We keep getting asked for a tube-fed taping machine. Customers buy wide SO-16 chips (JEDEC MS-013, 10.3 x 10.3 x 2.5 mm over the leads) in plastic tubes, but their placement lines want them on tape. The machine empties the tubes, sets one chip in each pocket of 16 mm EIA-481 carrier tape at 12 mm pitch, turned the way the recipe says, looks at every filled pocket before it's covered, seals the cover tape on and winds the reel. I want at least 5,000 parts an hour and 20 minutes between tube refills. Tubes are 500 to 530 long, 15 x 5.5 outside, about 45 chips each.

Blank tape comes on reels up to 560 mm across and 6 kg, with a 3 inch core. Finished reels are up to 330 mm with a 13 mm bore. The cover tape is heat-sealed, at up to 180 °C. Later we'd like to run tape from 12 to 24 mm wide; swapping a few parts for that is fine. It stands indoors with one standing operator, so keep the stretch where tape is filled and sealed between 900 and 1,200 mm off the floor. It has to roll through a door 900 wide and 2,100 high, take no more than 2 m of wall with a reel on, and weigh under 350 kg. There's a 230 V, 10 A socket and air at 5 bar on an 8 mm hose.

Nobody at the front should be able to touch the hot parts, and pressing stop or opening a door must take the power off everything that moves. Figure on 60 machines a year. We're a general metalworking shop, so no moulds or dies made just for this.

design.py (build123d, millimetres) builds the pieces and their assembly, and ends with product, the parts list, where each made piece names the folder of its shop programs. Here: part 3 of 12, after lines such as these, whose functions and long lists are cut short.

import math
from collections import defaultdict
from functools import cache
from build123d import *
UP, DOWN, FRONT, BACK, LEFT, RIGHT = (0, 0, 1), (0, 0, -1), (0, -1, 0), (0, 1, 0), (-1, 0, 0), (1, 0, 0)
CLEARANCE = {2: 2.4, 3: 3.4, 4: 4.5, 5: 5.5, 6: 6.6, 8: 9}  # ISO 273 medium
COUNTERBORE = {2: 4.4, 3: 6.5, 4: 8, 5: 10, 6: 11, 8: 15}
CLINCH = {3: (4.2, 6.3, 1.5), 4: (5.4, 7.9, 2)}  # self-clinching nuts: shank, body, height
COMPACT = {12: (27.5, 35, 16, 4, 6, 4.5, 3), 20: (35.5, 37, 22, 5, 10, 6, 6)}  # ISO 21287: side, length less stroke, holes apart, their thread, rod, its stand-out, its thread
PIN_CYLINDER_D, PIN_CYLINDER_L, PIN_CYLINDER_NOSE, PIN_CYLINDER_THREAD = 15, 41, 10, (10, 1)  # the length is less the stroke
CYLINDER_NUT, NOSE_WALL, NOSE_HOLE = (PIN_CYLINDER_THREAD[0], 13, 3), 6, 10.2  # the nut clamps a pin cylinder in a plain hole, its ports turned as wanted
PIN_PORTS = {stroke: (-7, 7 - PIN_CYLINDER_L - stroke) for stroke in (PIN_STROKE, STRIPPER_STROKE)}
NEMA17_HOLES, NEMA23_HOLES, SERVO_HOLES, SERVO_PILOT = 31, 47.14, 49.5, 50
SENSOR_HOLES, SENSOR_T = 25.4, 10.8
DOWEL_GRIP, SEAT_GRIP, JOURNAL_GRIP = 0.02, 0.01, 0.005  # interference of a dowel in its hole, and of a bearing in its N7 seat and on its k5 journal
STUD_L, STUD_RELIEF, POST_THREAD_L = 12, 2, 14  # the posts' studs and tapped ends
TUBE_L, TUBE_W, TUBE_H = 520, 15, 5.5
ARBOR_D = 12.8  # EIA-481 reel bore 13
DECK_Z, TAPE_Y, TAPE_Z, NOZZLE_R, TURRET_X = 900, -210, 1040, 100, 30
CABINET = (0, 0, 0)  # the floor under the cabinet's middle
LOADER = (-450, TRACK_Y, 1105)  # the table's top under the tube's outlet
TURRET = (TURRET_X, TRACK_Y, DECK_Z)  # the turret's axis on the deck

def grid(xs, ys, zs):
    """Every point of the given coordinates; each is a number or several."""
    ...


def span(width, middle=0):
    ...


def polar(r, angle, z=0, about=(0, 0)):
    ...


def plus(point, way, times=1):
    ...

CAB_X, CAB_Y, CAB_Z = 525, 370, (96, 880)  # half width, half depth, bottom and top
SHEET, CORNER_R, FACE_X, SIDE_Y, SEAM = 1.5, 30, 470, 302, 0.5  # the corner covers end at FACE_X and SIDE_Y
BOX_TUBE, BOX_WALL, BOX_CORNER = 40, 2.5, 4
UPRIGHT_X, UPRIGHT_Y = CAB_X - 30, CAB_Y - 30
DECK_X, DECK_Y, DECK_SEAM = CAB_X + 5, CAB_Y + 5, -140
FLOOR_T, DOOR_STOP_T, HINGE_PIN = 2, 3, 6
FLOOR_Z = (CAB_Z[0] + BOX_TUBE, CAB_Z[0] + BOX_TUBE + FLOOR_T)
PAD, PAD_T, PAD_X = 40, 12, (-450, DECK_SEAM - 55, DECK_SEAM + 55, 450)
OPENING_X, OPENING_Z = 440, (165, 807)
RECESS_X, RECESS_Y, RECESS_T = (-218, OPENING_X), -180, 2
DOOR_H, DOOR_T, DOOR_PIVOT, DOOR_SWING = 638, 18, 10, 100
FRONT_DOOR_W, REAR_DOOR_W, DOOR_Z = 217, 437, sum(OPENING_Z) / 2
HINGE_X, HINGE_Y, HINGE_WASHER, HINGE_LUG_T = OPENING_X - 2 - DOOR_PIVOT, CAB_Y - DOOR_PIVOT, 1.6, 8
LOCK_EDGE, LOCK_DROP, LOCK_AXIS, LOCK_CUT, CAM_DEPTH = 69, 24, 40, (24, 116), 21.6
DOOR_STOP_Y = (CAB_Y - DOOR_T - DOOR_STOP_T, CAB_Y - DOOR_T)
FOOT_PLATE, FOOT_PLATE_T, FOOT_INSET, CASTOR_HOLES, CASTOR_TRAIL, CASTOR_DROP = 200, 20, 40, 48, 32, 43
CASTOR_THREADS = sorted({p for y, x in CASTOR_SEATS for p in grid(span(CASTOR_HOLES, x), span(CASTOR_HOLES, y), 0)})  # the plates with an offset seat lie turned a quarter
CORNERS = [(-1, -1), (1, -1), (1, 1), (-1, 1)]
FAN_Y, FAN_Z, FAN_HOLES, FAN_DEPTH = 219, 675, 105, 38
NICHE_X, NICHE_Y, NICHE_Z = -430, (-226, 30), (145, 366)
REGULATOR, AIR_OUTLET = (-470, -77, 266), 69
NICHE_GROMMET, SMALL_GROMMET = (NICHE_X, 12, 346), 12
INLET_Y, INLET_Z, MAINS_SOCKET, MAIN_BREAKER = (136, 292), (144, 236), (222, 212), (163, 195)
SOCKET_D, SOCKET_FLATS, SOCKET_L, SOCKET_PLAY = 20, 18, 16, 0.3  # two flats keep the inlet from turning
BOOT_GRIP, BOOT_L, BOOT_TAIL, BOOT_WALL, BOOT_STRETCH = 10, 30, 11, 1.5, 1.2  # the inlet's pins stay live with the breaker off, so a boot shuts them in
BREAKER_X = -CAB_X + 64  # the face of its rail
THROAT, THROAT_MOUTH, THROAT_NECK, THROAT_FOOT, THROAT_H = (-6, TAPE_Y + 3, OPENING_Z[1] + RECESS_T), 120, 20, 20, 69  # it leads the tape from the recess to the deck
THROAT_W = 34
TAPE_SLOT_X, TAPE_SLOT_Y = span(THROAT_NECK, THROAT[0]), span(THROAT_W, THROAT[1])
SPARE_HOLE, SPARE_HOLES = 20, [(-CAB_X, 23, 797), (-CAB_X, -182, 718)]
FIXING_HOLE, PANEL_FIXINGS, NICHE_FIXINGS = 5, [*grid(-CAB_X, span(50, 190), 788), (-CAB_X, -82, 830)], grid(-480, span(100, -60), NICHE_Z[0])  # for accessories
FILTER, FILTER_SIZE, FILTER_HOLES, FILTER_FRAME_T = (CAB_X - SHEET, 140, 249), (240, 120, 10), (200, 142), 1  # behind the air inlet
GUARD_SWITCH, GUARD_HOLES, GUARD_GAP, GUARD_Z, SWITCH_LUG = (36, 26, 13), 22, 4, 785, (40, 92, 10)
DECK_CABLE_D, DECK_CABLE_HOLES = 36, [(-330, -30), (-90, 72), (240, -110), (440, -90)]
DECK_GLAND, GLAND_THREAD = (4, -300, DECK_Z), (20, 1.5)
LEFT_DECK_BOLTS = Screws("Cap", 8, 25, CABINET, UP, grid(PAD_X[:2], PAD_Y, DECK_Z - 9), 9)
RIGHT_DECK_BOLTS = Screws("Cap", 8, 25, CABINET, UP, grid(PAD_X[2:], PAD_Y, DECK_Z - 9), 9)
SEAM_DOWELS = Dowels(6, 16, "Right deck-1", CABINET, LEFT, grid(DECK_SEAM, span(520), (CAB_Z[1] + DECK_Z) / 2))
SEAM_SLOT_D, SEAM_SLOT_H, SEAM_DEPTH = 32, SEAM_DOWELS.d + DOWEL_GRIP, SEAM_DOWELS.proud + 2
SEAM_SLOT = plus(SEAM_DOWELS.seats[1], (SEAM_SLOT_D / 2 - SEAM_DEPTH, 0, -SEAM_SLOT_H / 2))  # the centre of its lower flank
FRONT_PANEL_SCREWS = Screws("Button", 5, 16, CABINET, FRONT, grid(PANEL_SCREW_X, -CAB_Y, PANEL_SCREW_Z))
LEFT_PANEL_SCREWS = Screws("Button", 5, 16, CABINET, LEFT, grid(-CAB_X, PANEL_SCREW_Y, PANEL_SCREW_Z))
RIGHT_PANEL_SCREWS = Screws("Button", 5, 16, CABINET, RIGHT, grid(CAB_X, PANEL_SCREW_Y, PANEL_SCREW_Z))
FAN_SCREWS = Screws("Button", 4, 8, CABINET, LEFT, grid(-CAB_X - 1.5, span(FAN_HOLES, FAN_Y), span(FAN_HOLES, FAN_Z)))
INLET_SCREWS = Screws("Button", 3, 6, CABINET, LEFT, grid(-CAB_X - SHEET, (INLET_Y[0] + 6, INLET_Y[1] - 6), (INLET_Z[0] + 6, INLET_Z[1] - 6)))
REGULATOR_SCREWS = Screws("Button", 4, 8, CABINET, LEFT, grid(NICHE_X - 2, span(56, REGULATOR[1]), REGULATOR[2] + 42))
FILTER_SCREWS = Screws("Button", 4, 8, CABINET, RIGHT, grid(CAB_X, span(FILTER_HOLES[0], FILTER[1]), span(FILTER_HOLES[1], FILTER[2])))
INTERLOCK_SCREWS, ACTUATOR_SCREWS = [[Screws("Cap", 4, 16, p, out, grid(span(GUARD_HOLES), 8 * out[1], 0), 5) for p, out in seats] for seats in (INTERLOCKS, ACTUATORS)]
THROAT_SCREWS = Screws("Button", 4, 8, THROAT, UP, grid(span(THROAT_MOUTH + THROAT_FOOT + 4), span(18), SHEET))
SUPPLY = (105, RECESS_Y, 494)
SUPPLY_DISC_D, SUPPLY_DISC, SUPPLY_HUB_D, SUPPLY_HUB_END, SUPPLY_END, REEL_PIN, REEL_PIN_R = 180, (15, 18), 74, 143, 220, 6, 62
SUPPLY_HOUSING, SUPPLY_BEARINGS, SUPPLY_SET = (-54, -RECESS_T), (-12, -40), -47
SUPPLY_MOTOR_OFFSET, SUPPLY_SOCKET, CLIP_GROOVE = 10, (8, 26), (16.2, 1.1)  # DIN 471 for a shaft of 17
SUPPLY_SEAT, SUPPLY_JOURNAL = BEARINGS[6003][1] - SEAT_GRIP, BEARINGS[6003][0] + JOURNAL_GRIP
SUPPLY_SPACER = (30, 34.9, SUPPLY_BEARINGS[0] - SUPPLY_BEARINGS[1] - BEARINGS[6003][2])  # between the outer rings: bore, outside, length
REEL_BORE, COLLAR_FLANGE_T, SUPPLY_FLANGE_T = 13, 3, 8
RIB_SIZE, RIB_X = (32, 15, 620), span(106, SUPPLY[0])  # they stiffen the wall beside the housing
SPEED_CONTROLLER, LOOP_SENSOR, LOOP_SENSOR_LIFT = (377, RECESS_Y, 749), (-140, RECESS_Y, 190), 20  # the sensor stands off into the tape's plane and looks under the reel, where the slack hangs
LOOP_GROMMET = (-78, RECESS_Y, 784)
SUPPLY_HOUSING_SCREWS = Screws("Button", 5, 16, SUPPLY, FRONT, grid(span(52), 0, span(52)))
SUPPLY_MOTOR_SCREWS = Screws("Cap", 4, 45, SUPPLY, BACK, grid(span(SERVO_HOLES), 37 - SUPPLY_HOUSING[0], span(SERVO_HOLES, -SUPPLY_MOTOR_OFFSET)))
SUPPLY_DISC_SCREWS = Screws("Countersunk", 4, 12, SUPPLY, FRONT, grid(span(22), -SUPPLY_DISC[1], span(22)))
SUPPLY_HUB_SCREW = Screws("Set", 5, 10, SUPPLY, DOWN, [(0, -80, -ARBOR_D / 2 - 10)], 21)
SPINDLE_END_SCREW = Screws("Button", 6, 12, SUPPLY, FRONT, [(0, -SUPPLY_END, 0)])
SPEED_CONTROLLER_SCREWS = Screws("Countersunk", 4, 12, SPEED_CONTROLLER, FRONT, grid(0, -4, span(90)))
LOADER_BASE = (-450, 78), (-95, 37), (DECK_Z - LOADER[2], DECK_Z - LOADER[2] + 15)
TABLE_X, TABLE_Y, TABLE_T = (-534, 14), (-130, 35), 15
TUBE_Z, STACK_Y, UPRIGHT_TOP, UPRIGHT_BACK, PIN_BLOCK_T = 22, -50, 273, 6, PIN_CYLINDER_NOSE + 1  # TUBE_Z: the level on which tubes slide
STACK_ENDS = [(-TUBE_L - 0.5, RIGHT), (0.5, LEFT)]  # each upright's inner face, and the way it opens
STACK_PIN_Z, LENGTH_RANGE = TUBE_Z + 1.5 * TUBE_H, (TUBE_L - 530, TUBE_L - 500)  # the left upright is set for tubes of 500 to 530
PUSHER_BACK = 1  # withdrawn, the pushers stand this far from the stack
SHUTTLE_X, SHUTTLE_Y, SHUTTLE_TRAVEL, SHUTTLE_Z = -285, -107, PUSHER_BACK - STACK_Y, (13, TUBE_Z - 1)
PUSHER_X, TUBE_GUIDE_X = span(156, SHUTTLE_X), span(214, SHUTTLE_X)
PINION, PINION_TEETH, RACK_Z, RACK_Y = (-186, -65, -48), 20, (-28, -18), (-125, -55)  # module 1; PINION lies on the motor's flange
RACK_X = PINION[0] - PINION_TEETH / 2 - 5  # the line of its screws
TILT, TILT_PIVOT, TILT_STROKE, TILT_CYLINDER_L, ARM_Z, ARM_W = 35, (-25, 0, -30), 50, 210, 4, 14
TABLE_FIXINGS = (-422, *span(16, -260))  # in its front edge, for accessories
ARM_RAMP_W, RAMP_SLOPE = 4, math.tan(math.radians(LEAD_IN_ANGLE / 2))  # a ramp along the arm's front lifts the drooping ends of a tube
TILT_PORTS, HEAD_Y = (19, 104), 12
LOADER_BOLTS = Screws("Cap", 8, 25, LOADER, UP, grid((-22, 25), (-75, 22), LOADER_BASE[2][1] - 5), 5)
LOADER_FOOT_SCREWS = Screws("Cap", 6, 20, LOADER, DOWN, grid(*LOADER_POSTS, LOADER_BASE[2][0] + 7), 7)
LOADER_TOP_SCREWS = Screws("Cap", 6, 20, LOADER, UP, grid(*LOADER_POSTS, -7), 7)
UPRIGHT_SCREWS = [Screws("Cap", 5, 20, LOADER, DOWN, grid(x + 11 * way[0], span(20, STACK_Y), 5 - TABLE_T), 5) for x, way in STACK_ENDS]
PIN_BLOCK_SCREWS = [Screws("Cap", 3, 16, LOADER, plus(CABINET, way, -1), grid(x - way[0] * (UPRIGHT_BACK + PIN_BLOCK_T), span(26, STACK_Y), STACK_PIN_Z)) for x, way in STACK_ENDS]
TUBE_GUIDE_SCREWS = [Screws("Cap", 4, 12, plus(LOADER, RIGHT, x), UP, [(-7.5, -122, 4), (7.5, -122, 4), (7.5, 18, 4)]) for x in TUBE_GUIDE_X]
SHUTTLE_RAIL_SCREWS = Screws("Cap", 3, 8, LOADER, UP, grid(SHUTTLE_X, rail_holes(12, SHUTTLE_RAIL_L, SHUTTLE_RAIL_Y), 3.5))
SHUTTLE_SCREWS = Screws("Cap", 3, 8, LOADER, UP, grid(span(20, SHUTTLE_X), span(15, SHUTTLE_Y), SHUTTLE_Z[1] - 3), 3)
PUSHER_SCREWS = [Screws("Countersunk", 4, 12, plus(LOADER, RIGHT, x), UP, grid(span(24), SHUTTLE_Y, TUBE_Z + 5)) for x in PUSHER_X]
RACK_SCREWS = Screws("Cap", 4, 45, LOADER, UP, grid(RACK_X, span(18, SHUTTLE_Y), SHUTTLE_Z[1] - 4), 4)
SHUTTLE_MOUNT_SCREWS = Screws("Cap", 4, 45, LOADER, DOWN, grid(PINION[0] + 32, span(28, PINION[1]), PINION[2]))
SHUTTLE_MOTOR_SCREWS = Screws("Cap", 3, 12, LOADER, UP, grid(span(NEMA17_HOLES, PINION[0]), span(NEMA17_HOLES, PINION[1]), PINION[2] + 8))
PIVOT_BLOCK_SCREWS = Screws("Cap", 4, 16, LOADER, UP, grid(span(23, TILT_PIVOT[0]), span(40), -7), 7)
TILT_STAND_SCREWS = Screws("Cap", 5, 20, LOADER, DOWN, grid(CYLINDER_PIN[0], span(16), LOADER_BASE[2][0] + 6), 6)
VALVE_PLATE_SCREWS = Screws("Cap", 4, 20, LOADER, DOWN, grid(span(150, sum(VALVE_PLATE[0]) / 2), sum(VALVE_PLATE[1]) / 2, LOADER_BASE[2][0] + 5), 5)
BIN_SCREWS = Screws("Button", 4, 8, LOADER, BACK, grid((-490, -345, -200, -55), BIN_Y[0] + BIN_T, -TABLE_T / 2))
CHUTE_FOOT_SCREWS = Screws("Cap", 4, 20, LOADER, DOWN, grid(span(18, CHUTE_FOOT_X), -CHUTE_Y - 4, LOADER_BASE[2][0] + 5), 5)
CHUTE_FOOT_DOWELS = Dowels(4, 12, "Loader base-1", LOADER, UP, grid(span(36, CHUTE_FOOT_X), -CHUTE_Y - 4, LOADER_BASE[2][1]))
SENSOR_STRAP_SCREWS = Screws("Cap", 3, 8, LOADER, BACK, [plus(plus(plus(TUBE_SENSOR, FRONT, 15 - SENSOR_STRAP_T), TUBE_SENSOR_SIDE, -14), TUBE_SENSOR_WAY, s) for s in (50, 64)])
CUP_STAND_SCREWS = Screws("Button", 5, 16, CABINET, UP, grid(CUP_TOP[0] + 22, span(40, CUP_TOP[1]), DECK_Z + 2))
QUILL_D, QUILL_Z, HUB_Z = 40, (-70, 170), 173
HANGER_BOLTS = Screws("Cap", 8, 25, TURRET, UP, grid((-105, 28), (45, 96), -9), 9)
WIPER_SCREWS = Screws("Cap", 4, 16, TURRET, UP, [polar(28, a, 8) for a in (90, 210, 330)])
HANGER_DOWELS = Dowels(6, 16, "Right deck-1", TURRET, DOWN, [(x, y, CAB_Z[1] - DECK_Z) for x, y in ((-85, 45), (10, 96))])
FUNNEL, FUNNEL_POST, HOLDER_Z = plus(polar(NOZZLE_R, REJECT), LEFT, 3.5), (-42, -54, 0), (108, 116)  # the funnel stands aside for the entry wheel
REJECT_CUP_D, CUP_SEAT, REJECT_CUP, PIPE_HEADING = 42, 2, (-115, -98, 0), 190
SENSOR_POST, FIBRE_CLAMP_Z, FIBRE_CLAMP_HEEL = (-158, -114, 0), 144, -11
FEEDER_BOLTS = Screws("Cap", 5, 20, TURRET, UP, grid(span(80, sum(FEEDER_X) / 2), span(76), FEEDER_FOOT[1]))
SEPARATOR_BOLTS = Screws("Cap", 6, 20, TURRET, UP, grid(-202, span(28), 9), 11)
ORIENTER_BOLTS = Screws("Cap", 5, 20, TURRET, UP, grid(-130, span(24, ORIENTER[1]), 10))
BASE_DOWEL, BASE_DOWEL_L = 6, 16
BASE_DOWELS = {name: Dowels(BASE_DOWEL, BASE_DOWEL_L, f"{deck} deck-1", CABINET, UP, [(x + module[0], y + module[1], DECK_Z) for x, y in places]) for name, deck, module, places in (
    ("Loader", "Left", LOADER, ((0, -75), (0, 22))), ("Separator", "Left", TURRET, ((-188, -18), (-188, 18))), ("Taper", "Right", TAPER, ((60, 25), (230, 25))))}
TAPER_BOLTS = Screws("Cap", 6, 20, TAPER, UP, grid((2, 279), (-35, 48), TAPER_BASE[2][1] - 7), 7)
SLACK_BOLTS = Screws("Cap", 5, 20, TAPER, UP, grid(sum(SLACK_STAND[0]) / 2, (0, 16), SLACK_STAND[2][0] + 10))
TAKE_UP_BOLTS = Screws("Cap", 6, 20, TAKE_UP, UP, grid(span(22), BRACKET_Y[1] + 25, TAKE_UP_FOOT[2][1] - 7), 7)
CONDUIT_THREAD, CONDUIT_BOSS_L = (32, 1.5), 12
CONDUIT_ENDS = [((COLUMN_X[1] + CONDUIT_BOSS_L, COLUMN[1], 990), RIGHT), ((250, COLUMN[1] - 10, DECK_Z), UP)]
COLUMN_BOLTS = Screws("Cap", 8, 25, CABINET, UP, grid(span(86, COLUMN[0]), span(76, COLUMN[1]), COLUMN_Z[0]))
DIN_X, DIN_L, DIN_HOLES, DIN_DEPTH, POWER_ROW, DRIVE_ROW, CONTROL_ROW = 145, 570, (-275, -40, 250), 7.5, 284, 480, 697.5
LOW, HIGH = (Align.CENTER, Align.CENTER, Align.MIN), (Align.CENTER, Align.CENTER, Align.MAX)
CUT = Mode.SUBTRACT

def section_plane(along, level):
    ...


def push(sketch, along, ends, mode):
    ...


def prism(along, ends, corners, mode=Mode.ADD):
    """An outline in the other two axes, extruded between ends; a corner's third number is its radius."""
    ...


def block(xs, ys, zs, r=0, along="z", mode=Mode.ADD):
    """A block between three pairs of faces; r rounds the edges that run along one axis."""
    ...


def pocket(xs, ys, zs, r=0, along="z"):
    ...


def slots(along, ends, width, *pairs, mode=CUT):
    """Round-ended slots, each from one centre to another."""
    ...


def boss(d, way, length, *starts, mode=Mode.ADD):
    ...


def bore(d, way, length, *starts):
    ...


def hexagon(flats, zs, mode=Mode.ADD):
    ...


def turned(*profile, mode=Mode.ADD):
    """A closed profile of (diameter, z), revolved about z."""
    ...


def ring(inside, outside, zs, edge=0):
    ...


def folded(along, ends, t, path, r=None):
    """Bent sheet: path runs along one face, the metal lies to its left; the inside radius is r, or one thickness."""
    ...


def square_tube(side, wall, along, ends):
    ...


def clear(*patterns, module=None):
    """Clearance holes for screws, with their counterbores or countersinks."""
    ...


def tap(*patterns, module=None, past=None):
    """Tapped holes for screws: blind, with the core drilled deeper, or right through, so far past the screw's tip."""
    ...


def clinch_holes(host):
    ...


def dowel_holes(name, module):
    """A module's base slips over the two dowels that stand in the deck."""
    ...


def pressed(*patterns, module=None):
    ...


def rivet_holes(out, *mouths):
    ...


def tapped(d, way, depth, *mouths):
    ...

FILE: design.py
def make_compact_rod(size, stroke):
    """Drawn in."""
    _, _, _, _, rod, out, thread = COMPACT[size]
    with BuildPart() as part:
        turned((0, -22 - stroke), (size - 0.1, -22 - stroke), (size - 0.1, -14 - stroke), (rod, -14 - stroke), (rod, out), (0, out))
        bore(thread, DOWN, 2 * thread + 2, (0, 0, out))
    return part.part


@cache
def make_pin_cylinder(stroke):
    """The shoulder lies on z = 0, the M10 x 1 nose above it, the ports face +x."""
    with BuildPart() as body:
        block(span(PIN_CYLINDER_D), span(PIN_CYLINDER_D), (-PIN_CYLINDER_L - stroke, 0), 3)
        boss(10, UP, PIN_CYLINDER_NOSE, (0, 0, 0))
        bore(4.1, DOWN, PIN_CYLINDER_NOSE + 14, (0, 0, PIN_CYLINDER_NOSE))
        bore(10, DOWN, stroke + 8, (0, 0, -14))
        bore(5, LEFT, 4.2, *grid(PIN_CYLINDER_D / 2, 0, PIN_PORTS[stroke]))
    return body.part


@cache
def make_pin_rod(stroke, tip, cone):
    shoulder, end = PIN_CYLINDER_NOSE + 1, PIN_CYLINDER_NOSE + 6
    with BuildPart() as rod:
        turned((0, -22 - stroke), (9.9, -22 - stroke), (9.9, -14 - stroke), (4, -14 - stroke), (4, shoulder), (tip, shoulder), (tip, end - cone), (tip - 1, end), (0, end))
    return rod.part


@cache
def make_throttle():
    """A push-in elbow with a needle valve; the hose leaves along +x."""
    with BuildPart() as elbow:
        turned((0, -4), (5, -4), (5, 0), (9, 0), (9, 13), (4, 13), (4, 16), (6, 16), (6, 20), (0, 20))
        boss(8.6, RIGHT, 17, (0, 0, 7.5))
        bore(4, LEFT, 11, (17, 0, 7.5))
        bore(2, UP, 12.5, (0, 0, -4))
        bore(1.5, RIGHT, 7, (0, 0, 7.5))
    return elbow.part


def stepper_outline(side, corner):
    a, b = side / 2, side / 2 - corner
    return [(a, b), (b, a), (-b, a), (-a, b), (-a, -b), (-b, -a), (b, -a), (a, -b)]


def make_stepper(frame, length, front, rear):
    """The flange's face lies on z = 0, the shaft points to +z."""
    side, stack, corner, pilot, shaft = {17: (42.3, 42, 5, 22, 5), 23: (56.4, 56, 16, 38.1, 8)}[frame]
    with BuildPart() as case:
        prism("z", (-front, 0), stepper_outline(side, 3))
        prism("z", (rear - length, -front), stepper_outline(stack, corner))
        prism("z", (-length, rear - length), stepper_outline(side, 3 if frame == 17 else 16))
        boss(pilot, DOWN, length + 1.6, (0, 0, 1.6))
        bore(shaft + 0.1, DOWN, 21.6, (0, 0, 1.6))
        if frame == 17:
            bore(3, DOWN, 4.5, *grid(span(NEMA17_HOLES), span(NEMA17_HOLES), 0))
        else:
            bore(5.1, DOWN, front, *grid(span(NEMA23_HOLES), span(NEMA23_HOLES), 0))
    return case.part


def make_motor_shaft(d, length, flat, inside=19.5):
    """Its flat faces +x."""
    with BuildPart() as shaft:
        boss(d, UP, length + inside, (0, 0, -inside))
        pocket((d / 2 - 0.5, d), span(d), (length - flat, length))
    return shaft.part


@cache
def make_photo_sensor():
    """Its side lies on z = 0, its screws on the y axis; it looks along +x."""
    with BuildPart() as sensor:
        block((-6, 14), span(31), (0, SENSOR_T), 1.5)
        boss(7, RIGHT, 0.5, *grid(14, span(9), SENSOR_T / 2))
        boss(6, BACK, 6, (6, 15.5, SENSOR_T / 2))
        bore(3.2, UP, SENSOR_T, *grid(0, span(SENSOR_HOLES), 0))
    return sensor.part


@cache
def make_panel_clamp(width, height):
    """The frame that holds a panel instrument from behind."""
    with BuildPart() as clamp:
        block(span(width + 7), span(height + 7), (-6, 0), 2)
        pocket(span(width), span(height), (-6, 0))
    return clamp.part


# ---------------------------------------------------------------- Cabinet
@cache
def make_frame_upright():
    with BuildPart() as tube:
        square_tube(BOX_TUBE, BOX_WALL, "z", (0, CAB_Z[1] - CAB_Z[0]))
    return tube.part


@cache
def make_frame_rail(length, holes=(), rise=0):
    """A frame tube along x with holes for rivet nuts in its -y wall."""
    with BuildPart() as tube:
        square_tube(BOX_TUBE, BOX_WALL, "x", span(length))
        if holes:
            rivet_holes(FRONT, *grid(holes, -BOX_TUBE / 2, rise))
        else:
            bore(5, BACK, BOX_WALL, (0, -BOX_TUBE / 2, 0))  # vent
    return tube.part


@cache
def make_deck_pad():
    with BuildPart() as pad:
        block(span(PAD), span(PAD), (-PAD_T, 0))
        bore(8, DOWN, PAD_T, (0, 0, 0))
    return pad.part


@cache
def make_foot_plate():
    with BuildPart() as plate:
        prism("z", (0, FOOT_PLATE_T), [(0, 0, 20), (FOOT_PLATE, 0, 4), (FOOT_PLATE, 110, 4), (110, FOOT_PLATE, 4), (0, FOOT_PLATE, 4)])
        bore(16, UP, FOOT_PLATE_T, (FOOT_INSET, FOOT_INSET, 0))
        bore(6, UP, FOOT_PLATE_T, *CASTOR_THREADS)
    return plate.part


def make_cabinet_floor():
    x, y = CAB_X - 8, CAB_Y - 8
    with BuildPart() as floor:
        block(span(2 * x), span(2 * y), FLOOR_Z)
        for sx, sy in CORNERS:
            pocket(span(56, sx * UPRIGHT_X), span(56, sy * UPRIGHT_Y), FLOOR_Z, 3)
        clinch_holes("Cabinet floor-1")
    return floor.part


@cache
def make_corner_cover():
    with BuildPart() as cover:
        folded("z", span(CAB_Z[1] - CAB_Z[0]), SHEET, [(0, CAB_Y - SIDE_Y), (0, 0), (CAB_X - FACE_X, 0)], CORNER_R - SHEET)
    return cover.part


def edged_panel(left, right, inward):
    """An upright sheet between two points of its outer face, whose edges are folded in between the frame's rails."""
    flange_z, along = (FLOOR_Z[1] + 4, CAB_Z[1] - BOX_TUBE - 4), (inward[1], -inward[0])
    strip = lambda a, b: [a, b, plus(b, inward, SHEET), plus(a, inward, SHEET)]
    folded("z", flange_z, SHEET, [plus(left, inward, 15), left, right, plus(right, inward, 15)])
    prism("z", CAB_Z, strip(plus(left, along, 4), plus(right, along, -4)))
    for zs in ((CAB_Z[0], flange_z[0] - 2), (flange_z[1] + 2, CAB_Z[1])):
        prism("z", zs, strip(left, right))


@cache
def make_face_panel():
    with BuildPart() as panel:
        edged_panel((SEAM - FACE_X, -CAB_Y), (FACE_X - SEAM, -CAB_Y), BACK)
        pocket(span(2 * OPENING_X), span(10, -CAB_Y), OPENING_Z, 1, "y")
        clear(FRONT_PANEL_SCREWS)
    return panel.part


def make_left_panel():
    sheet = (-CAB_X, SHEET - CAB_X)
    with BuildPart() as panel:
        edged_panel((-CAB_X, SIDE_Y - SEAM), (-CAB_X, SEAM - SIDE_Y), RIGHT)
        pocket(sheet, NICHE_Y, NICHE_Z, 1, "x")
        pocket(sheet, (INLET_Y[0] + 7, INLET_Y[1] - 30), (INLET_Z[0] + 16, INLET_Z[1] - 16), 2, "x")
        pocket(sheet, span(28, MAIN_BREAKER[0]), span(76, MAIN_BREAKER[1]), 2, "x")  # a screwdriver reaches the breaker's terminals
        bore(32, RIGHT, SHEET, (-CAB_X, *MAINS_SOCKET))
        bore(114, RIGHT, SHEET, (-CAB_X, FAN_Y, FAN_Z))
        bore(SPARE_HOLE, RIGHT, SHEET, *SPARE_HOLES)
        bore(FIXING_HOLE, RIGHT, SHEET, *PANEL_FIXINGS)
        slots("x", sheet, 3, *[((y - 10, z), (y + 10, z)) for y in (-58, -106) for z in (768, 782, 796)])
        clear(LEFT_PANEL_SCREWS, FAN_SCREWS)
        clinch_holes("Left panel-1")
    return panel.part


def make_right_panel():
    with BuildPart() as panel:
        edged_panel((CAB_X, SEAM - SIDE_Y), (CAB_X, SIDE_Y - SEAM), LEFT)
        slots("x", (CAB_X - SHEET, CAB_X), 6, *[[(FILTER[1] + 80 * column + y, FILTER[2] + 14 * (k - 3.5)) for y in span(60)] for column in (-1, 0, 1) for k in range(8)])  # air inlet
        clear(RIGHT_PANEL_SCREWS, FILTER_SCREWS)
    return panel.part


def make_filter_frame():
    """A hat section on the panel, which lies at z = 0."""
    (length, height, depth), t = FILTER_SIZE, FILTER_FRAME_T
    low, top = span(height)
    with BuildPart() as frame:
        folded("x", span(length), t, [(low - 20, 0), (low, 0), (low, depth), (top, depth), (top, 0), (top + 20, 0)])
        bore(CLINCH[4][0], UP, t, *grid(*map(span, FILTER_HOLES), 0))
        with BuildSketch(Plane.XY.offset(depth)):
            with GridLocations(76, 52, 3, 2):
                RectangleRounded(70, 46, 4)
        extrude(amount=t, mode=CUT)
    return frame.part


def make_filter_mat():
    length, height, depth = FILTER_SIZE
    with BuildPart() as mat:
        block(span(length), span(height), (0, depth), FILTER_FRAME_T, "x")
    return mat.part


def make_recess():
    front, back, low, high = SHEET - CAB_Y, RECESS_Y + RECESS_T, OPENING_Z[0] - RECESS_T, OPENING_Z[1] + RECESS_T
    with BuildPart() as recess:
        folded("x", RECESS_X, RECESS_T, [(front, low), (back, low), (back, high), (front, high)])
        pocket(span(THROAT_MOUTH, THROAT[0]), TAPE_SLOT_Y, (OPENING_Z[1], high), 3)
        bore(30, BACK, RECESS_T, SUPPLY)
        bore(SMALL_GROMMET, BACK, RECESS_T, LOOP_GROMMET)
        bore(FIXING_HOLE, BACK, RECESS_T, (RECESS_X[1] - 10, RECESS_Y, OPENING_Z[0] + 12))
        pocket(span(53, SPEED_CONTROLLER[0]), (RECESS_Y, back), span(81, SPEED_CONTROLLER[2]))
        clear(SUPPLY_HOUSING_SCREWS, SPEED_CONTROLLER_SCREWS, module=CABINET)
        clinch_holes("Recess-1")
    return recess.part


@cache
def make_recess_side():
    with BuildPart() as side:
        block((0, RECESS_T), (SHEET - CAB_Y, RECESS_Y + RECESS_T), (OPENING_Z[0] - RECESS_T, OPENING_Z[1] + RECESS_T))
    return side.part


@cache
def make_recess_rib():
    """A channel whose legs stand on the wall at y = 0."""
    width, depth, length = RIB_SIZE
    with BuildPart() as rib:
        folded("z", span(length), RECESS_T, [(width / 2, 0), (width / 2, depth), (-width / 2, depth), (-width / 2, 0)])
    return rib.part


@cache
def make_throat_wall():
    mouth, neck = -THROAT_MOUTH / 2, -THROAT_NECK / 2
    with BuildPart() as wall:
        folded("y", span(THROAT_W), SHEET, [(mouth - THROAT_FOOT, 0), (mouth, 0), (neck, neck - mouth), (neck, THROAT_H)])
        clear(THROAT_SCREWS)
    return wall.part


@cache
def make_throat_cheek():
    mouth, neck = THROAT_MOUTH / 2 + 5, THROAT_NECK / 2 + 5
    half = [(mouth, 0, 1), (neck, mouth - neck, 3), (neck, THROAT_H, 2)]
    with BuildPart() as cheek:
        prism("y", span(SHEET), half + [(-x, *rest) for x, *rest in half[::-1]])
    return cheek.part


def make_niche():
    front, back, low, high = SHEET - CAB_X, NICHE_X + RECESS_T, NICHE_Z[0] - RECESS_T, NICHE_Z[1] + RECESS_T
    with BuildPart() as niche:
        folded("y", NICHE_Y, RECESS_T, [(front, low), (back, low), (back, high), (front, high)])
        bore(14, RIGHT, RECESS_T, (NICHE_X, REGULATOR[1] + 20 + AIR_OUTLET, REGULATOR[2]))
        bore(SMALL_GROMMET, RIGHT, RECESS_T, NICHE_GROMMET)
        bore(2 * FIXING_HOLE, DOWN, RECESS_T, *NICHE_FIXINGS)
        clinch_holes("Niche-1")
    return niche.part


@cache
def make_niche_side():
    with BuildPart() as side:
        block((SHEET - CAB_X, NICHE_X + RECESS_T), (0, RECESS_T), (NICHE_Z[0] - RECESS_T, NICHE_Z[1] + RECESS_T))
    return side.part


@cache
def make_door(width, lock_drop):
    """A folded pan about its hinge line, its face toward -y."""
    x0, x1, face, back, top, gap = -DOOR_PIVOT, width - DOOR_PIVOT, -DOOR_PIVOT, DOOR_T - DOOR_PIVOT, DOOR_H / 2, 2 * SHEET + 0.5
    with BuildPart() as door:
        folded("z", span(DOOR_H - 2 * gap), SHEET, [(x0, back), (x0, face), (x1, face), (x1, back)])
        folded("x", (x0 + gap, x1 - gap), SHEET, [(back, top), (face, top), (face, -top), (back, -top)])
        bore(HINGE_PIN + 0.4, UP, DOOR_H, (0, 0, -top))
        pocket(span(LOCK_CUT[0] + 0.4, x1 - LOCK_EDGE), (face, 0), span(LOCK_CUT[1] + 0.4, -lock_drop), 8, "y")
    return door.part


@cache
def make_hinge_lug():
    with BuildPart() as lug:
        prism("z", (0, HINGE_LUG_T), [(-14, SHEET - DOOR_PIVOT), (14, SHEET - DOOR_PIVOT), (14, 10, 6), (-14, 10, 6)])
        bore(HINGE_PIN - DOWEL_GRIP, UP, HINGE_LUG_T, (0, 0, 0))
    return lug.part


def make_front_door_stop():
    with BuildPart() as strip:
        block((RECESS_X[0] - RECESS_T - 20, RECESS_X[0] - RECESS_T), [-y for y in DOOR_STOP_Y], span(DOOR_H - 10, DOOR_Z))
    return strip.part


def make_rear_door_stop():
    low, top = span(DOOR_H + 30, DOOR_Z)
    with BuildPart() as strip:
        folded("x", span(50), DOOR_STOP_T, [(CAB_Y - SHEET, top), (DOOR_STOP_Y[0], top), (DOOR_STOP_Y[0], low), (CAB_Y - SHEET, low)])
    return strip.part


@cache
def make_switch_lug():
    """The switch sits on z = 0; +y runs up to the frame's rail, or down the door."""
    width, length, t = SWITCH_LUG
    with BuildPart() as lug:
        block(span(width), (-GUARD_SWITCH[1] / 2, length - GUARD_SWITCH[1] / 2), (-t, 0))
        bore(4, DOWN, t, *grid(span(GUARD_HOLES), 0, 0))
    return lug.part


@cache
def make_guard_switch():
    """The coded switch and its actuator have one housing."""
    width, height, depth = GUARD_SWITCH
    with BuildPart() as housing:
        block(span(width), span(height), (0, depth), 3)
        with Locations(*grid(span(GUARD_HOLES), 0, depth)):
            CounterBoreHole(CLEARANCE[4] / 2, COUNTERBORE[4] / 2, INTERLOCK_SCREWS[0].sink)
    return housing.part


@cache
def make_lock_body():
    """The door's face lies on z = 0, x is up."""
    with BuildPart() as body:
        slots("z", (0, 3), 30, ((-49, 0), (49, 0)), mode=Mode.ADD)
        chamfer(body.faces().sort_by(Axis.Z)[-1].edges(), 1.5)
        block(span(LOCK_CUT[1]), span(LOCK_CUT[0]), (-14.5, 0), 8)
        boss(15, UP, 5, (-30, 0, 3))  # key barrel
        pocket(span(8, -30), span(1.5), (4, 8))
        bore(10.1, DOWN, 18, (LOCK_AXIS, 0, 3))
        pocket((LOCK_AXIS - 9, LOCK_AXIS + 1.5), (-9, 1.5), (0, 3))  # quarter-turn stop
        bore(4, UP, 8, *grid((-45, 10), 0, -14.5))
    return body.part


@cache
def make_lock_handle():
    with BuildPart() as handle:
        slots("z", (3.1, 8), 17, ((-52, 0), (4, 0)), mode=Mode.ADD)
        boss(10, DOWN, CAM_DEPTH + 3.1, (0, 0, 3.1))
        block((-8, 0), span(3), (0.5, 3.1))
        block(span(7), span(7), (-CAM_DEPTH - 2.8, -CAM_DEPTH))
        bore(5, UP, 18, (0, 0, -CAM_DEPTH - 2.8))
    return handle.part


@cache
def make_lock_clamp():
    with BuildPart() as clamp:
        block((-54, 20), span(31), (-17, -SHEET))
        pocket((-54, 20), span(27), (-15, 0))
        bore(4.5, UP, 2, *grid((-45, 10), 0, -17))
    return clamp.part

@cache
def make_lock_cam():
    with BuildPart() as cam:
        slots("z", (-CAM_DEPTH - 3, -CAM_DEPTH), 18, ((0, 0), (53, 0)), mode=Mode.ADD)
        pocket(span(7), span(7), (-30, 0))
    return cam.part


def deck_plate(outer, inner):
    prism("z", (CAB_Z[1], DECK_Z), [(outer, -DECK_Y, 20), (inner, -DECK_Y, 2), (inner, DECK_Y, 2), (outer, DECK_Y, 20)])
    bore(DECK_CABLE_D, DOWN, 20, *[(x, y, DECK_Z) for x, y in DECK_CABLE_HOLES])
    bore(10, DOWN, 20, *grid((outer + inner) / 2 + 50, (-345, 200), DECK_Z))  # for eye bolts


def make_left_deck():
    with BuildPart() as deck:
        deck_plate(-DECK_X, DECK_SEAM)
        clear(LEFT_DECK_BOLTS)
        bore(SEAM_DOWELS.d + DOWEL_GRIP, LEFT, SEAM_DEPTH, SEAM_DOWELS.seats[0])
        bore(SEAM_SLOT_D, UP, SEAM_SLOT_H, SEAM_SLOT)
        bore(BASE_DOWEL - DOWEL_GRIP, DOWN, 20, *BASE_DOWELS["Loader"].seats, *BASE_DOWELS["Separator"].seats)
        tap(LOADER_BOLTS, FEEDER_BOLTS, CUP_STAND_SCREWS, SEPARATOR_BOLTS, module=CABINET, past=20)
    return deck.part


def make_right_deck():
    with BuildPart() as deck:
        deck_plate(DECK_X, DECK_SEAM)
        pocket(TAPE_SLOT_X, TAPE_SLOT_Y, (CAB_Z[1], DECK_Z), 6.5)
        bore(QUILL_D + 4, DOWN, 20, TURRET)
        bore(GLAND_THREAD[0], DOWN, 20, DECK_GLAND)
        bore(CONDUIT_THREAD[0], DOWN, 16, CONDUIT_ENDS[1][0])
        bore(CONDUIT_THREAD[0] - CONDUIT_THREAD[1], DOWN, 20, CONDUIT_ENDS[1][0])
        bore(REJECT_CUP_D + 0.5, DOWN, CUP_SEAT, plus(TURRET, REJECT_CUP))
        bore(8, DOWN, 20, plus(TURRET, SENSOR_POST), plus(TURRET, FUNNEL_POST))
        bore(BASE_DOWEL - DOWEL_GRIP, DOWN, 20, *BASE_DOWELS["Taper"].seats)
        bore(HANGER_DOWELS.d - DOWEL_GRIP, UP, 20, *HANGER_DOWELS.seen_from(CABINET))
        pressed(SEAM_DOWELS)
        clear(RIGHT_DECK_BOLTS, HANGER_BOLTS, module=CABINET)
        tap(WIPER_SCREWS, ORIENTER_BOLTS, TAPER_BOLTS, SLACK_BOLTS, TAKE_UP_BOLTS, COLUMN_BOLTS, module=CABINET, past=20)
    return deck.part


@cache
def make_levelling_foot():
    with BuildPart() as foot:
        turned((0, 7), (78, 7), (78, 17), (70, 24), (30, 31), (16, 31), (16, 130), (0, 130))
        hexagon(22, (31, 40))
    return foot.part


@cache
def make_foot_pad():
    with BuildPart() as pad:
        turned((0, 0), (72, 0), (76, 2), (76, 7), (0, 7))
    return pad.part


@cache
def make_castor_plate():
    with BuildPart() as plate:
        block(span(62), span(62), (-3, 0), 6)
        boss(46, DOWN, 4, (0, 0, -3))
        turned((0, -7), (12.1, -7), (12.1, -4), (20, -4), (20, 0), (0, 0), mode=CUT)
        bore(6.6, DOWN, 3, *grid(span(CASTOR_HOLES), span(CASTOR_HOLES), 0))
    return plate.part


@cache
def make_castor_fork():
    with BuildPart() as fork:
        turned((0, -11), (48, -11), (48, -7), (12, -7), (12, -3.95), (18, -3.95), (18, -1), (0, -1))
        for y in span(34.6):
            prism("y", span(2.5, y), [(-14, -9), (14, -9), (CASTOR_TRAIL + 16, -CASTOR_DROP - 9, 6), (CASTOR_TRAIL - 10, -CASTOR_DROP - 9, 6), (-14, -18)])
        boss(8, BACK, 36, (CASTOR_TRAIL, -18, -CASTOR_DROP))
    return fork.part


@cache
def make_castor_wheel():
    with BuildPart() as wheel:
        turned((8.1, -16), (20, -16), (22, -12), (46, -12), (48, -15), (57, -15), (62, -11), (62, 11), (57, 15), (48, 15), (46, 12), (22, 12), (20, 16), (8.1, 16))
    return wheel.part


def make_fan_frame():
    with BuildPart() as frame:
        block(span(120), span(120), (0, FAN_DEPTH), 6)
        bore(115, UP, FAN_DEPTH, (0, 0, 0))
        boss(56, UP, 5, (0, 0, 0))
        block(span(118), span(6), (0, 4))
        block(span(6), span(118), (0, 4))
        boss(8, UP, 25, (0, 0, 5))
        bore(4, UP, 8, *grid(span(FAN_HOLES), span(FAN_HOLES), (0, FAN_DEPTH - 8)))
    return frame.part


def make_fan_rotor():
    with BuildPart() as rotor:
        turned((8.1, 5.5), (58, 5.5), (58, 33), (52, 36), (0, 36), (0, 30.1), (8.1, 30.1))
        with PolarLocations(41, 5):
            with Locations(Location((0, 0, 20), (40, 0, 0))):
                Box(27, 32, 1.5)
    return rotor.part


@cache
def make_fan_guard():
    """Wire rings on two cranked legs, which hold them off the blades."""
    eye, knee, rise = FAN_HOLES / math.sqrt(2), 59, 3.5
    with BuildPart() as leg:
        folded("y", span(3), 1.5, [(-eye, 0), (-knee - rise, 0), (-knee, rise), (knee, rise), (knee + rise, 0), (eye, 0)])
    with BuildPart() as guard:
        with PolarLocations(0, 2, 45, 180):
            add(leg.part)
        with Locations((0, 0, rise + 1.8)):
            for r in range(8, 58, 7):
                Torus(r, 0.9)
        boss(9, UP, 1.5, *grid(span(FAN_HOLES), span(FAN_HOLES), 0))
        bore(4.5, UP, 1.5, *grid(span(FAN_HOLES), span(FAN_HOLES), 0))
    return guard.part


def make_inlet_plate():
    sheet = (-CAB_X - SHEET, -CAB_X)
    with BuildPart() as plate:
        block(sheet, INLET_Y, INLET_Z, 3, "x")
        pocket(sheet, span(36.5, MAIN_BREAKER[0]), span(46, MAIN_BREAKER[1]))
        with BuildSketch(section_plane("x", sheet[0])) as cut_out:
            with Locations(MAINS_SOCKET):
                Circle((SOCKET_D + SOCKET_PLAY) / 2)
                Rectangle(SOCKET_FLATS + SOCKET_PLAY, 2 * SOCKET_D, mode=Mode.INTERSECT)
        push(cut_out.sketch, "x", sheet, CUT)
        clear(INLET_SCREWS)
    return plate.part


def make_breaker_bracket():
    wall, back, (low, high) = SHEET - CAB_X, BREAKER_X + DIN_DEPTH + RECESS_T, span(112, MAIN_BREAKER[1])
    with BuildPart() as bracket:
        folded("y", span(64, MAIN_BREAKER[0]), RECESS_T, [(wall, low), (back, low), (back, high), (wall, high)])
        pocket((BREAKER_X - 36, BREAKER_X - 6), span(36, MAIN_BREAKER[0]), (MAIN_BREAKER[1], high), 4)  # the wires pass here
        clinch_holes("Breaker bracket-1")
    return bracket.part


def make_mains_socket():
    with BuildPart() as socket:
        turned((0, -SOCKET_L), (SOCKET_D, -SOCKET_L), (SOCKET_D, 0), (26, 0), (26, 3), (SOCKET_D, 3), (SOCKET_D, 10), (0, 10))
        for x in span(SOCKET_FLATS + 2):
            pocket(span(2, x), span(SOCKET_D), (-SOCKET_L, 0))
    return socket.part


def make_inlet_boot():
    """Its collar is moulded smaller than the inlet, whose back lies on z = 0."""
    inside = [(SOCKET_D, -BOOT_GRIP), (SOCKET_D, BOOT_L - 14), (BOOT_TAIL, BOOT_L - 4), (BOOT_TAIL, BOOT_L)]
    with BuildPart() as boot:
        turned(*inside, *[(d + 2 * BOOT_WALL, z) for d, z in inside[::-1]])
        with BuildSketch() as collar:
            Circle(SOCKET_D / 2 + BOOT_WALL)
            with BuildSketch(mode=CUT):
                Circle((SOCKET_D - BOOT_STRETCH) / 2)
                Rectangle(SOCKET_FLATS - BOOT_STRETCH, SOCKET_D, mode=Mode.INTERSECT)
        extrude(collar.sketch, amount=-BOOT_GRIP)
    return boot.part


def make_mains_plug():
    """An angled plug, its tail toward +x."""
    with BuildPart() as plug:
        turned((20, 3), (25, 3), (25, 14), (21, 16), (21, 26), (14, 30), (0, 30), (0, 10), (20, 10))
        with Locations(Location((2, 0, 20), (0, 70, 0))):
            Cylinder(8, 20, align=LOW)
            with Locations((0, 0, 20)):
                Cone(12, 10, 24, align=LOW)
    return plug.part


def make_filter_regulator():
    """About its ports' axis, which runs along y; its bracket lies on the niche's wall."""
    wall = NICHE_X - REGULATOR[0]
    with BuildPart() as body:
        block(span(40), span(40), (-28, 20), 5)
        turned((0, 20), (34, 20), (34, 28), (29, 28), (29, 62), (25, 68), (0, 68))
        block((10, wall), span(36), (18, 20))
        block((wall - 2, wall), span(68), (18, 50))
        boss(15, LEFT, 8, (-20, 0, 0))
        bore(13.157, BACK, 9, (0, -20, 0), (0, 11, 0))  # G1/4
        bore(7, BACK, 40, (0, -20, 0))
        bore(30, UP, 8, (0, 0, -28))
        bore(9.728, RIGHT, 8, (-28, 0, 0))  # G1/8
        clear(REGULATOR_SCREWS, module=REGULATOR)
    return body.part


def make_filter_bowl():
    with BuildPart() as bowl:
        turned((0, -98), (8, -98), (8, -86), (14, -86), (14, -80), (28, -75), (34, -64), (34, -28), (30, -28), (30, -21), (27, -21), (27, -70), (0, -76))
    return bowl.part


def make_pressure_gauge():
    with BuildPart() as gauge:
        turned((0, -7), (9.728, -7), (9.728, 0), (38, 0), (42, 3), (42, 20), (38, 20), (38, 18), (0, 18))
        block((-3, 15), span(1.2), (18, 19))
    return gauge.part


def make_dump_valve():
    """Screwed into the regulator's outlet, which lies at the origin."""
    with BuildPart() as valve:
        boss(13.157, FRONT, 8, (0, 0, 0))
        boss(17, BACK, 10, (0, 0, 0))
        block(span(24), (10, 58), (-16, 16), 2)
        block(span(24), (24, 52), (16, 44), 3)  # coil
        block((-36, -12), (28, 48), (20, 42), 3, "x")  # its plug
        boss(15, BACK, 18, (0, 58, 0))
        boss(13, RIGHT, 20, (0, AIR_OUTLET, 0))
        bore(7, BACK, AIR_OUTLET + 8, (0, -8, 0))
        bore(8, RIGHT, 24, (-4, AIR_OUTLET, 0))
    return valve.part


def make_air_inlet():
    with BuildPart() as fitting:
        turned((6, -8), (13.157, -8), (13.157, 0), (15, 0), (15, 20), (8, 20), (8, 4), (6, 4))
        hexagon(17, (0, 4))
        bore(6, UP, 4, (0, 0, 0))
    return fitting.part


# ---------------------------------------------------------------- Carrier tape supply
def make_supply_housing():
    rear, front = -SUPPLY_HOUSING[0], -SUPPLY_HOUSING[1]
    with BuildPart() as housing:
        block(span(70), (front, rear), (-45, 35), 6, "y")
        bore(SUPPLY_SPACER[0], BACK, rear, (0, 0, 0))
        bore(SUPPLY_SEAT, BACK, -SUPPLY_BEARINGS[1], (0, 0, 0))  # the recess wall closes the seat
        bore(6, UP, 40, (0, -SUPPLY_SET, 0))  # a key reaches the set screw
        tap(SUPPLY_HOUSING_SCREWS, SUPPLY_MOTOR_SCREWS)
    return housing.part


def make_supply_spindle():
    end, clip, face, d, (groove, wide) = SUPPLY_HOUSING[0] + 2, SUPPLY_BEARINGS[1], SUPPLY_DISC[0], SUPPLY_JOURNAL, CLIP_GROOVE
    with BuildPart() as spindle:
        turned((0, end), (16, end), (d, end + 1), (d, clip - wide), (groove, clip - wide), (groove, clip), (d, clip), (d, -RECESS_T), (22, -RECESS_T), (22, face - SUPPLY_FLANGE_T),
               (42, face - SUPPLY_FLANGE_T), (42, face), (ARBOR_D, face), (ARBOR_D, SUPPLY_END - 2), (ARBOR_D - 3, SUPPLY_END), (0, SUPPLY_END))
        bore(SUPPLY_SOCKET[0], UP, SUPPLY_SOCKET[1], (0, 0, end))
        bore(4, RIGHT, 9, (0, 0, SUPPLY_SET))
        tapped(SPINDLE_END_SCREW.d, DOWN, POST_THREAD_L, (0, 0, SUPPLY_END))
        bore(4, DOWN, SUPPLY_FLANGE_T, *[(x, z, face) for x, _, z in SUPPLY_DISC_SCREWS.seats])
    return spindle.part


def make_circlip():
    with BuildPart() as clip:
        ring(16.2, 21, (0, 1))
        pocket((0, 11), span(2), (0, 1))
    return clip.part


def make_supply_disc():
    with BuildPart() as disc:
        boss(SUPPLY_DISC_D, FRONT, SUPPLY_DISC[1] - SUPPLY_DISC[0], (0, -SUPPLY_DISC[0], 0))
        bore(REEL_BORE + 0.2, FRONT, 30, (0, 0, 0))
        bore(REEL_PIN - DOWEL_GRIP, FRONT, 30, (-REEL_PIN_R, 0, 0))
        clear(SUPPLY_DISC_SCREWS)
    return disc.part


def make_supply_hub():
    with BuildPart() as hub:  # takes wide reels with a 3 inch core
        ring(REEL_BORE, SUPPLY_HUB_D, (SUPPLY_DISC[1], SUPPLY_HUB_END), 2)
        bore(SUPPLY_HUB_SCREW.d, LEFT, SUPPLY_HUB_D, (0, 0, -SUPPLY_HUB_SCREW.seats[0][1]))
    return hub.part


def make_reel_collar():
    with BuildPart() as collar:
        turned((REEL_BORE, 0), (98, 0), (98, COLLAR_FLANGE_T), (36, COLLAR_FLANGE_T), (36, 25), (33, 27), (REEL_BORE, 27))
        bore(6, RIGHT, 20, (0, 0, 17))
    return collar.part


@cache
def make_thumb_screw(d, length, head, neck):
    with BuildPart() as screw:
        turned((0, -length), (d - 1, -length), (d, 0.5 - length), (d, 0), (2 * d, 0), (2 * d, neck), (head, neck), (head, neck + 1.4 * d), (head - 2, neck + 1.6 * d), (0, neck + 1.6 * d))
        bore(head / 10, UP, 2 * d, *[polar(0.52 * head, 30 * k, neck) for k in range(12)])
    return screw.part


def make_supply_motor():
    with BuildPart() as motor:
        block(span(60, -SUPPLY_MOTOR_OFFSET), span(60), (-37, 0), 4)
        boss(60, DOWN, 68, (-SUPPLY_MOTOR_OFFSET, 0, -37))
        bore(4.5, DOWN, 37, *grid(span(SERVO_HOLES, -SUPPLY_MOTOR_OFFSET), span(SERVO_HOLES), 0))
        bore(8.1, DOWN, 20, (0, 0, 0))
    return motor.part


def make_speed_controller():
    with BuildPart() as case:
        block(span(60), span(100), (0, 4), 3)
        block(span(52), span(80), (-90, 0))
        boss(26, UP, 16, (0, -14, 4))
        block((8, 20), (12, 30), (4, 9), 1)
        boss(5, UP, 2, (-14, 22, 4))
        with Locations(*grid(0, span(90), 4)):
            CounterSinkHole(CLEARANCE[4] / 2, 4.48, 4, 90)
    return case.part


# ---------------------------------------------------------------- Tube loader
def make_loader_base():
    with BuildPart() as base:
        block(*LOADER_BASE, 3)
        dowel_holes("Loader", LOADER)
        pressed(CHUTE_FOOT_DOWELS)
        clear(LOADER_BOLTS, LOADER_FOOT_SCREWS, TILT_STAND_SCREWS, VALVE_PLATE_SCREWS, CHUTE_FOOT_SCREWS)
    return base.part


@cache
def make_post(d, length, thread):
    with BuildPart() as post:
        ring(0, d, (0, length), 0.5)
        tapped(thread, UP, POST_THREAD_L, (0, 0, 0))
        tapped(thread, DOWN, POST_THREAD_L, (0, 0, length))
    return post.part


def make_loader_table():
    (x0, x1), (y0, y1), notch = TABLE_X, TABLE_Y, HEAD_Y + 1
    with BuildPart() as table:
        prism("z", (-TABLE_T, 0), [(x0, STACK_Y - 20), (x0 + 45, y0), (x1, y0), (x1, -notch), (-96, -notch, 5), (-96, notch, 5), (-5, notch), (-5, y1), (x0, y1)])
        pocket(span(15, RACK_X), (SHUTTLE_Y - 15, SHUTTLE_Y + 15 + SHUTTLE_TRAVEL), (-TABLE_T, 0), 3)
        for width, top in ((5.05, 0), (COUNTERBORE[5], UPRIGHT_SCREWS[0].sink - TABLE_T)):
            slots("z", (-TABLE_T, top), width, *[[(x + move, y) for move in LENGTH_RANGE] for x, y, _ in UPRIGHT_SCREWS[0].seats])
        clear(LOADER_TOP_SCREWS, UPRIGHT_SCREWS[1], PIVOT_BLOCK_SCREWS)
        tap(*TUBE_GUIDE_SCREWS, SHUTTLE_MOUNT_SCREWS, module=LOADER, past=TABLE_T)
        tap(SHUTTLE_RAIL_SCREWS, BIN_SCREWS)
        tapped(FIXING_HOLE, BACK, 6, *grid(TABLE_FIXINGS, y0, -TABLE_T / 2))
    return table.part


def make_magazine_upright(mirrored):
    """The left one; the origin lies on its inner face, under the stack."""
    origin = plus(LOADER, (STACK_ENDS[0][0], STACK_Y, 0))
    with BuildPart() as upright:
        block((-UPRIGHT_BACK, 28), span(36), (0, UPRIGHT_TOP))
        pocket((0, 28), span(TUBE_W + 1), (TUBE_Z - 4, UPRIGHT_TOP + 10), 4, "x")
        pocket((0, 28), (0, 18), (TUBE_Z - 1.5, TUBE_Z + TUBE_H + 0.5))  # the lowest tube leaves here
        bore(5, LEFT, UPRIGHT_BACK, (0, 0, STACK_PIN_Z))
        tap(UPRIGHT_SCREWS[0], PIN_BLOCK_SCREWS[0], module=origin)
        if mirrored:
            mirror(about=Plane.YZ, mode=Mode.REPLACE)
            tap(SENSOR_STRAP_SCREWS, module=plus(LOADER, (STACK_ENDS[1][0], STACK_Y, 0)))
        else:
            tapped(FIXING_HOLE, BACK, 4, (20, -18, 14))
    return upright.part


@cache
def make_pin_block():
    with BuildPart() as part:
        block(span(24), span(36), (0, PIN_BLOCK_T), 2)
        pocket(span(24), span(19), (NOSE_WALL, PIN_BLOCK_T))  # room for the cylinder's nut
        bore(NOSE_HOLE, UP, NOSE_WALL, (0, 0, 0))
        bore(CLEARANCE[3], UP, PIN_BLOCK_T, *grid(0, span(26), 0))
    return part.part


@cache
def make_tube_guide():
    gap = ARM_W / 2 + 1
    with BuildPart() as guide:
        block(span(24), (TABLE_Y[0] + 2, TABLE_Y[1] - 1), (0, ARM_Z))
        prism("x", span(6), [(TABLE_Y[0] + 2, ARM_Z), (-gap - ARM_RAMP_W, ARM_Z), (-gap - ARM_RAMP_W, TUBE_Z), (TABLE_Y[0] + 25, TUBE_Z)])
        prism("x", span(6), [(gap, ARM_Z), (TABLE_Y[1] - 1, ARM_Z), (gap, TUBE_Z - 2)])  # emptied tubes slide down to the bin
        clear(TUBE_GUIDE_SCREWS[0])
    return guide.part


def make_shuttle_bar():
    with BuildPart() as bar:
        block((PUSHER_X[0] - 18, PUSHER_X[1] + 18), span(30, SHUTTLE_Y), SHUTTLE_Z)
        clear(SHUTTLE_SCREWS, RACK_SCREWS)
        tap(*PUSHER_SCREWS, module=LOADER, past=4)
    return bar.part


@cache
def make_pusher():
    nose, top = STACK_Y - TUBE_W / 2 - PUSHER_BACK, TUBE_Z + 5
    with BuildPart() as pusher:
        prism("x", span(36), [(SHUTTLE_Y - 15, SHUTTLE_Z[1]), (nose - 3, SHUTTLE_Z[1]), (nose, TUBE_Z + 0.5), (nose, top - 1), (nose - 4, top), (SHUTTLE_Y - 15, top)])
        clear(PUSHER_SCREWS[0])
    return pusher.part


def make_rack_lug():
    with BuildPart() as lug:
        block(span(8, RACK_X), span(30, SHUTTLE_Y), (RACK_Z[1], SHUTTLE_Z[0]))
        clear(RACK_SCREWS)
    return lug.part


def make_rack():
    line, slope, half = PINION[0] - PINION_TEETH / 2, math.tan(math.radians(20)), math.pi / 4 + 0.03
    gaps = [PINION[1] + k * math.pi for k in range(-18, 3)]
    teeth = [(line + h, y + side * (half + h * slope)) for y in gaps for side, h in ((-1, 1), (-1, -1.25), (1, -1.25), (1, 1))]
    with BuildPart() as rack:
        prism("z", RACK_Z, [(line - 9, RACK_Y[0]), (line + 1, RACK_Y[0]), *teeth, (line + 1, RACK_Y[1]), (line - 9, RACK_Y[1])])
        tap(RACK_SCREWS, past=5)
    return rack.part


def make_pinion():
    pitch_r = PINION_TEETH / 2
    base_r = pitch_r * math.cos(math.radians(20))
    involute = lambda r: math.degrees(math.tan(math.acos(base_r / r)) - math.acos(base_r / r))
    flank = [(r, 88 / PINION_TEETH + involute(pitch_r) - involute(max(r, base_r))) for r in (pitch_r - 1.25, base_r, pitch_r, pitch_r + 0.5, pitch_r + 1)]
    tooth = [(r, -a) for r, a in flank] + flank[::-1]
    with BuildPart() as pinion:
        prism("z", [z - PINION[2] for z in RACK_Z], [polar(r, a + 360 * k / PINION_TEETH)[:2] for k in range(PINION_TEETH) for r, a in tooth])
        boss(16, UP, 10, (0, 0, 10))
        bore(5, UP, 30, (0, 0, 0))
        bore(4, RIGHT, 8, (0, 0, 15))
    return pinion.part


def make_shuttle_motor_mount():
    x, y, z = PINION
    with BuildPart() as mount:
        prism("y", span(46, y), [(x - 24, z), (x + 38, z), (x + 38, -TABLE_T), (x + 26, -TABLE_T), (x + 26, z + 8), (x - 24, z + 8)])
        bore(22.1, UP, 8, PINION)
        clear(SHUTTLE_MOUNT_SCREWS, SHUTTLE_MOTOR_SCREWS)
    return mount.part
